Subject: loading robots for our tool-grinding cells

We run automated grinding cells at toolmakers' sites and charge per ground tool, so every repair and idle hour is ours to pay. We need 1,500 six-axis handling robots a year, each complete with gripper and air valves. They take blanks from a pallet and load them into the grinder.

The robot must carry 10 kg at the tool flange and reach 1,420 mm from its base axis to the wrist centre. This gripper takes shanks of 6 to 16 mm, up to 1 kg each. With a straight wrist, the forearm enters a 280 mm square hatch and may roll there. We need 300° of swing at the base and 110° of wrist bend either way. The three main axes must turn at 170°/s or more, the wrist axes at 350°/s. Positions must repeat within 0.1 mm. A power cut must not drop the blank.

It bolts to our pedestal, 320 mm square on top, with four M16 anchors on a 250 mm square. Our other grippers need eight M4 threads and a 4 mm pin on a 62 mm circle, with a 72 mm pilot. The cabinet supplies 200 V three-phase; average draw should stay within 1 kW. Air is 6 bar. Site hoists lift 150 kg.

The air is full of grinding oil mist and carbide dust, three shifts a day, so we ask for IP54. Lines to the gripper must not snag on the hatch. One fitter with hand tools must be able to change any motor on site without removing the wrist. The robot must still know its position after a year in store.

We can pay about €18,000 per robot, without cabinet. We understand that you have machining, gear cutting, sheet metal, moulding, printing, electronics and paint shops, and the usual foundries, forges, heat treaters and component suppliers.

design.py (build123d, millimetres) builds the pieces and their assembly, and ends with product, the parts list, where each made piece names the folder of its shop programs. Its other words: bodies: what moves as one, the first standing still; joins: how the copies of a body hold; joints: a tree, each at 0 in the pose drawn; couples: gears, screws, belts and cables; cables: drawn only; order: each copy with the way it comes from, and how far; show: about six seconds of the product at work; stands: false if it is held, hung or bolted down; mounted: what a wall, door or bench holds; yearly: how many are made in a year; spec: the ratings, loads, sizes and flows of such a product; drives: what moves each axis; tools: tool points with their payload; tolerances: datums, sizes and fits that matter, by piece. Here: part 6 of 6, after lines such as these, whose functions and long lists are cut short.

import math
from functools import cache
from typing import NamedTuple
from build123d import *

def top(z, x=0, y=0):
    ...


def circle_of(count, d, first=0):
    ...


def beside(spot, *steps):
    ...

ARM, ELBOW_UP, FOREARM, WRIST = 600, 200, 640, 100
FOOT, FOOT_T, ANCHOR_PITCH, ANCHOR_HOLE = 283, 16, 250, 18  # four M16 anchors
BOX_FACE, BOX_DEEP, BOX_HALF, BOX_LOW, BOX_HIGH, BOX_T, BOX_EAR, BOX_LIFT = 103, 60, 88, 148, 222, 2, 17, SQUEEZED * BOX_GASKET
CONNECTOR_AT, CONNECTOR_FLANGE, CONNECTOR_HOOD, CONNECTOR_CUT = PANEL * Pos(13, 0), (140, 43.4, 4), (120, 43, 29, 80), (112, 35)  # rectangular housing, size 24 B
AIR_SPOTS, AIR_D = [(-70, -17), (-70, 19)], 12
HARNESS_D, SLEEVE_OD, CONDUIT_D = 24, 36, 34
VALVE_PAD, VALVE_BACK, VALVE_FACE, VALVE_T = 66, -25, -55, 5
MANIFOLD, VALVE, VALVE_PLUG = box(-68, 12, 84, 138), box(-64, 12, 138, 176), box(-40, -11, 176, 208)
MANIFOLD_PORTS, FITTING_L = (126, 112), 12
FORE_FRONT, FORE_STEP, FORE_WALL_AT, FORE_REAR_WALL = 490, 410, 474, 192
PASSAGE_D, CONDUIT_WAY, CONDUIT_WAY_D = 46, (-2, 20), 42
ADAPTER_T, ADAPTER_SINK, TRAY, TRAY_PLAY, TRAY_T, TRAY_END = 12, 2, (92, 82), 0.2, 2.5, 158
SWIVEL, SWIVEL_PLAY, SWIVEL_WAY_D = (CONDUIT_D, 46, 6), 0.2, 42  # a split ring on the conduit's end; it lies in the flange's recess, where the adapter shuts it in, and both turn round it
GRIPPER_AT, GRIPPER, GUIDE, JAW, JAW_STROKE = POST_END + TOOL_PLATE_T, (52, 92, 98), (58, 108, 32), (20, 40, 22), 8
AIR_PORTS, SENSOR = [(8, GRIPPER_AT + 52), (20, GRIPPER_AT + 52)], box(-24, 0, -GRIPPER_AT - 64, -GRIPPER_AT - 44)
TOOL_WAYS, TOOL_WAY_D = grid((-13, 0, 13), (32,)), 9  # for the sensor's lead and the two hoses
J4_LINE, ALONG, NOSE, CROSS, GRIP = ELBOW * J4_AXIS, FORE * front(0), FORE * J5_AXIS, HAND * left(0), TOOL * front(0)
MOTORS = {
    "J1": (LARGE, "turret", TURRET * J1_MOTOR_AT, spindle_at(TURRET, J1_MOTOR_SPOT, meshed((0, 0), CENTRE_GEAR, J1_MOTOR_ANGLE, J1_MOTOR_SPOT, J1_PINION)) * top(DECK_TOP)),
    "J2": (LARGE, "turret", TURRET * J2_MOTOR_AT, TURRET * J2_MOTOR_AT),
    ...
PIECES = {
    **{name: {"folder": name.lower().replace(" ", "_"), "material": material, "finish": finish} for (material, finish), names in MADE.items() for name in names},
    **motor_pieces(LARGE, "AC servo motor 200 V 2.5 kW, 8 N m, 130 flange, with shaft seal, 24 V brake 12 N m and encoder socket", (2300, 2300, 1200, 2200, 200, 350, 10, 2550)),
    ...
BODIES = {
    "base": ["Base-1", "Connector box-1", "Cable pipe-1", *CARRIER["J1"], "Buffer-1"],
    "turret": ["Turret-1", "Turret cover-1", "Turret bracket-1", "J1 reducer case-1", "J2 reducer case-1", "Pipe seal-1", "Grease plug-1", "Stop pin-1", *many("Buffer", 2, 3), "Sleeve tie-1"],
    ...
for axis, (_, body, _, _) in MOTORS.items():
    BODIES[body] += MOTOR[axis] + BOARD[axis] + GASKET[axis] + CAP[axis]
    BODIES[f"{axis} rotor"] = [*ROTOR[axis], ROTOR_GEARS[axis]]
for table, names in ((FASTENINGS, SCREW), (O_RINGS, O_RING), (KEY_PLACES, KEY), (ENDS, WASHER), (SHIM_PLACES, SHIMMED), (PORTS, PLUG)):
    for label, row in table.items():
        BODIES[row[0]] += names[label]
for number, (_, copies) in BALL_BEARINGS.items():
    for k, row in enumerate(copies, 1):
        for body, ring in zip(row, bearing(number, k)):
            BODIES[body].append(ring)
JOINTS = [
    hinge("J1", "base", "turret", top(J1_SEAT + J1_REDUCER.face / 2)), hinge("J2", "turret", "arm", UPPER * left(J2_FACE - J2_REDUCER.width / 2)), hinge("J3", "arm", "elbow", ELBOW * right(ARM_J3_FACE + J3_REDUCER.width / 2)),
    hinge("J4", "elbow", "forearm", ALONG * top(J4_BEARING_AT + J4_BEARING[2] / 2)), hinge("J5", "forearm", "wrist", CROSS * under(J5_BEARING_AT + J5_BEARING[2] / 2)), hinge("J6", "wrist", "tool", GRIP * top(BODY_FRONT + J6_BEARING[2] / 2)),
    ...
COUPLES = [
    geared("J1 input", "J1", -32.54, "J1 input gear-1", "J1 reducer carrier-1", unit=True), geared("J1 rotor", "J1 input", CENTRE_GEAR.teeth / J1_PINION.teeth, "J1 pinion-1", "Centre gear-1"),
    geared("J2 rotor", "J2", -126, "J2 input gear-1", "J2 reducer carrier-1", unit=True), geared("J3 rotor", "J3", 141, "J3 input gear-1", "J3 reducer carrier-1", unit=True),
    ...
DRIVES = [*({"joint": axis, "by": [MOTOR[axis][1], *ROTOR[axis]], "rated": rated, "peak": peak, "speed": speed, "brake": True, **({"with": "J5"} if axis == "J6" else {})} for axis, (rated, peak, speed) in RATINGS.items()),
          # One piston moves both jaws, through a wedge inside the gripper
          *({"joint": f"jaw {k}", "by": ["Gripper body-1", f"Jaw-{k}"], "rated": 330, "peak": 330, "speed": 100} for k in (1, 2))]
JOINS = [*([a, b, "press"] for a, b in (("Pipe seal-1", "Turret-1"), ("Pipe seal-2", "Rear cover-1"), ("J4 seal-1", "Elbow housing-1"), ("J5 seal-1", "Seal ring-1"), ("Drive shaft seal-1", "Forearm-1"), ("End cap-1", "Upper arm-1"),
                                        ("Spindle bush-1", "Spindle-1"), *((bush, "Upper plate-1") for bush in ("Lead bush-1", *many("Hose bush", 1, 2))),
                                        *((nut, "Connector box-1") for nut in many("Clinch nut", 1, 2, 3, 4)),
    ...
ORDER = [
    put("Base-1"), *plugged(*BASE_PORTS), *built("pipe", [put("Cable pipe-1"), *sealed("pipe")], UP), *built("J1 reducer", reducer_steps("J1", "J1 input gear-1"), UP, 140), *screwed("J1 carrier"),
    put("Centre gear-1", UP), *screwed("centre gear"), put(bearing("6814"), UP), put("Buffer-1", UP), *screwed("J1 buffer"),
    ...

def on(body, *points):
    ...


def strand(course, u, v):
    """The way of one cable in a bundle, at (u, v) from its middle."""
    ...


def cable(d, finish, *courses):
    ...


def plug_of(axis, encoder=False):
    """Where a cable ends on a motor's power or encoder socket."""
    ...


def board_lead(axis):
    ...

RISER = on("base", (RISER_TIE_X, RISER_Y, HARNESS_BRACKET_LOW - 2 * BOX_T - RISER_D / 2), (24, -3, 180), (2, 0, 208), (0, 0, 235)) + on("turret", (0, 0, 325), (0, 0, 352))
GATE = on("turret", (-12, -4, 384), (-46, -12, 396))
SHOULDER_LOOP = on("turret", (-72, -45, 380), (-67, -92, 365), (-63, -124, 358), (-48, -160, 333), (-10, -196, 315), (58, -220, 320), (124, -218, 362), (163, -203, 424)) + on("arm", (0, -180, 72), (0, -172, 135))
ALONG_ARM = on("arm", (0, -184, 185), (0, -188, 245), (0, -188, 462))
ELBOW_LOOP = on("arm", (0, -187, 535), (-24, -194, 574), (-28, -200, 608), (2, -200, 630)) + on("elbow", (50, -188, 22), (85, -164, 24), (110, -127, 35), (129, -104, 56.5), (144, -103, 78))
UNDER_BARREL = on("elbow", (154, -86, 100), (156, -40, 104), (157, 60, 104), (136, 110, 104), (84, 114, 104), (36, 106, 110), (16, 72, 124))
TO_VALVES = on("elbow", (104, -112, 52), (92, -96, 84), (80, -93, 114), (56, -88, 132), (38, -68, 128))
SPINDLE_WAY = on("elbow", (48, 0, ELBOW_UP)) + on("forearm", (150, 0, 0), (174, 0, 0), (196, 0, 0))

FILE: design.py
# The swivel holds the conduit's tool end. Its rear end lies free in the forearm, and is drawn out through its bush by up to 90 as J5 bends.
# Behind it the two hoses and the sensor's lead lie in a service coil, 258 long on a span of 104, which opens by as much
COIL_AT, COIL_R, COIL_PITCH = (239, 6, 3), 24, 32
COIL_TURN = [(COIL_AT[0] + COIL_PITCH * k / 8, *spot) for k, spot in enumerate(beside(COIL_AT[1:], *circle_of(8, 2 * COIL_R, 45)))]
SERVICE_COIL = on("forearm", (221, 25, -4), (232, 29, 6), *COIL_TURN, (273, 25, 17), (282, 12, 24))
CONDUIT = on("forearm", (300, *CONDUIT_WAY), (FORE_STEP, *CONDUIT_WAY), (456, 0, 44), (498, 0, 66), (545, 0, 70)) + on("wrist", (-62, 0, 0), (0, 0, 0), (40, 0, 0)) + on("tool", (WRIST - SWIVEL_PLAY, 0, 0))
TO_ELBOW = RISER + GATE + SHOULDER_LOOP + ALONG_ARM + ELBOW_LOOP + UNDER_BARREL
CORE_SPOTS, SKIN_SPOTS, RISER_SPOTS, SPINDLE_SPOTS, CONDUIT_SPOTS = circle_of(6, 12.2), circle_of(6, 19.6, 30), circle_of(4, 35, 45), circle_of(7, 18), circle_of(3, 7.2, 225)
POWER_PLUG, SIGNAL_PLUG = ([("base", (CONNECTOR_AT * top(-12, u)).position)] for u in (-30, 30))
TO_BORE = on("elbow", (8, 36, 152), (14, 10, 188))
TOOL_WAY = [on("tool", (TRAY_END - 16, y, z), (TRAY_END - 4, y, z), (TRAY_END + 16, y, z)) for y, z in TOOL_WAYS]
LEAD_COLOUR, HOSE = "black rubber", "#2f7fd0 plastic"
CABLES = [
    cable(SLEEVE_OD, "#8d8c98 fabric", SHOULDER_LOOP), cable(SLEEVE_OD, "#8d8c98 fabric", ELBOW_LOOP), cable(CONDUIT_D, "black plastic", CONDUIT),
    cable(HARNESS_D + 2, "#45434f fabric", UNDER_BARREL), cable(18, "#45434f fabric", TO_VALVES),
    cable(9, LEAD_COLOUR, POWER_PLUG, strand(RISER, *RISER_SPOTS[0]), on("turret", (4, -26, 388), (-10, -42, 425), (-18, -40, 448)), plug_of("J1")),
    cable(9, LEAD_COLOUR, POWER_PLUG, strand(RISER, *RISER_SPOTS[1]), on("turret", (14, 14, 385), (32, 42, 400), (62, 72, 372), (110, 84, 322), (138, 80, 310)), plug_of("J2")),
    cable(4.5, LEAD_COLOUR, SIGNAL_PLUG, strand(RISER, *RISER_SPOTS[2]), on("turret", (-30, 6, 402), (-56, 8, 436), (-60, 8, 490), (-54, 8, 522), (-30, 14, 532)), plug_of("J1", True)),
    cable(4.5, LEAD_COLOUR, SIGNAL_PLUG, strand(RISER, *RISER_SPOTS[3]), on("turret", (20, 8, 392), (36, 48, 412), (64, 96, 392), (112, 146, 368), (140, 151, 372)), plug_of("J2", True)),
    cable(6, LEAD_COLOUR, POWER_PLUG, strand(TO_ELBOW, *CORE_SPOTS[0]), on("elbow", (-14, 48, 116), (-66, 43, 82), (-100, 43, 36), (-90, 43, 5)), plug_of("J3")),
    cable(4.5, LEAD_COLOUR, SIGNAL_PLUG, strand(TO_ELBOW, *SKIN_SPOTS[0]), on("elbow", (-14, 64, 120), (-58, 92, 80), (-88, 98, 30), (-78, 98, 4)), plug_of("J3", True)),
    cable(6, LEAD_COLOUR, POWER_PLUG, strand(TO_ELBOW, *CORE_SPOTS[1]), on("elbow", (10, 44, 108), (22, 44, 68), (44, 58, 30), (84, 62, 10), (112, 46, 7), (111, 27, 7)), plug_of("J4")),
    cable(4.5, LEAD_COLOUR, SIGNAL_PLUG, strand(TO_ELBOW, *SKIN_SPOTS[1]), on("elbow", (6, 52, 106), (20, 58, 66), (46, 62, 18), (84, 60, -3), (112, 44, -5), (110, 26, -5)), plug_of("J4", True)),
    cable(6, LEAD_COLOUR, POWER_PLUG, strand(TO_ELBOW, *CORE_SPOTS[2]), strand(TO_BORE + SPINDLE_WAY, *SPINDLE_SPOTS[0]), on("forearm", (220, -4, 22), (250, -25, 30), (290, -28, 30), (360, -27, 30), (386, -27, 39), (402, -39, 43)), plug_of("J5")),
    cable(4.5, LEAD_COLOUR, SIGNAL_PLUG, strand(TO_ELBOW, *SKIN_SPOTS[2]), strand(TO_BORE + SPINDLE_WAY, *SPINDLE_SPOTS[1]), on("forearm", (220, -13, 18), (250, -28, 22), (290, -28, 22), (352, -27, 22), (376, -27, 34), (392, -40, 43)), plug_of("J5", True)),
    cable(6, LEAD_COLOUR, POWER_PLUG, strand(TO_ELBOW, *CORE_SPOTS[3]), strand(TO_BORE + SPINDLE_WAY, *SPINDLE_SPOTS[2]), on("forearm", (212, -17, 16), (218, -33, 27)), plug_of("J6")),
    cable(4.5, LEAD_COLOUR, SIGNAL_PLUG, strand(TO_ELBOW, *SKIN_SPOTS[3]), strand(TO_BORE + SPINDLE_WAY, *SPINDLE_SPOTS[3]), on("forearm", (207, -19, 8), (207, -34, 25)), plug_of("J6", True)),
    cable(4, LEAD_COLOUR, SIGNAL_PLUG, strand(TO_ELBOW, *SKIN_SPOTS[4]), on("elbow", (-4, 36, 156), (-22, 2, 188), (-25, -26, 194))),
    cable(4, LEAD_COLOUR, SIGNAL_PLUG, strand(TO_ELBOW, *SKIN_SPOTS[5]), strand(TO_BORE + SPINDLE_WAY, *SPINDLE_SPOTS[4]), strand(SERVICE_COIL + CONDUIT, *CONDUIT_SPOTS[0]), TOOL_WAY[0], on("tool", (215, -12, 56), (282, -12, 51))),
    *(cable(6, HOSE, on("base", (BOX_FACE + BOX_DEEP - 18, y, 185 + z), (112, y + 12, 178 + z / 2)), strand(TO_ELBOW[:-len(UNDER_BARREL) - 3], *spot), strand(TO_VALVES, 6 * k - 3, 0), on("elbow", (MANIFOLD[1][0] + FITTING_L, (VALVE_BACK + VALVE_FACE) / 2, MANIFOLD_PORTS[k])))
      for k, ((y, z), spot) in enumerate(zip(AIR_SPOTS, CORE_SPOTS[4:]))),
    *(cable(6, LEAD_COLOUR, on("elbow", (x, VALVE_BACK - 2, 158), (x - 4, 2, 176), (x - 12, -2, 228), (x + 12, -18, 264 - 8 * k), (4, -20, 277 - 8 * k), (32 - 6 * k, -16, 258 - 4 * k), (20 - 4 * k, -4, 222)), strand(SPINDLE_WAY, *spot),
            strand(SERVICE_COIL + CONDUIT, *CONDUIT_SPOTS[k + 1]), TOOL_WAY[k + 1][:2]) for k, (x, spot) in enumerate(zip((-52, -42), SPINDLE_SPOTS))),
    *(cable(6, HOSE, TOOL_WAY[k + 1][1:], on("tool", (204, y, 42), (232, y, GRIPPER[1] / 2 + 9), (x - 20, y, GRIPPER[1] / 2 + 9))) for k, (y, x) in enumerate(AIR_PORTS)),
    *(cable(2.5, LEAD_COLOUR, board_lead(axis)) for axis in MOTORS),
    cable(3, LEAD_COLOUR, on("base", (57, 10, 100), (48, 24, 124), (70, 40, 166), (112, 44, 180)), SIGNAL_PLUG),
    cable(4, "#6fa83a plastic", on("base", (BOX_FACE + 3, -50, 203), (116, -46, 194), (132, -30, 188)), POWER_PLUG)]

SHOW = [
    {"move": {"J2": -50, "J3": -50, "J4": -35, "J5": 5, "jaw 1": JAW_STROKE, "jaw 2": JAW_STROKE}, "seconds": 1.2},
    {"move": {"J1": -55, "J2": -25, "J3": -55, "J4": -35, "J5": 30, "J6": 90}, "seconds": 1.4},
    {"move": {"jaw 1": 0, "jaw 2": 0}, "seconds": 0.4},
    {"move": {"J1": -55, "J2": -50, "J3": -50, "J5": 5, "J6": 90}, "seconds": 0.9},
    {"move": {"J1": 0, "J2": -40, "J3": -40, "J4": 0, "J5": 40, "J6": -180}, "seconds": 1.3},
    {"move": {"J2": 0, "J3": 0, "J5": 0, "J6": 0}, "seconds": 1}]

product = {
    "name": "Six-axis hollow-wrist handling robot, 10 kg", "yearly": 1500, "pieces": PIECES, "bodies": BODIES, "joins": JOINS, "joints": JOINTS, "couples": COUPLES, "drives": DRIVES,
    "tools": [{"on": "Tool flange-1", "at": list((GRIP * top(WRIST)).position), "payload_kg": 10}],
    "cables": CABLES, "order": ORDER, "show": SHOW, "stands": False, "mounted": ["Base-1"], "tolerances": {"together": [["Tray", "Tool adapter"]]},
    "spec": {"grams": 136000, "volts": 200, "watts": 1000,
             "mates": [["Base-1", f"holes {ANCHOR_PITCH}"], ["Tool flange-1", "PCD 62"]]}}
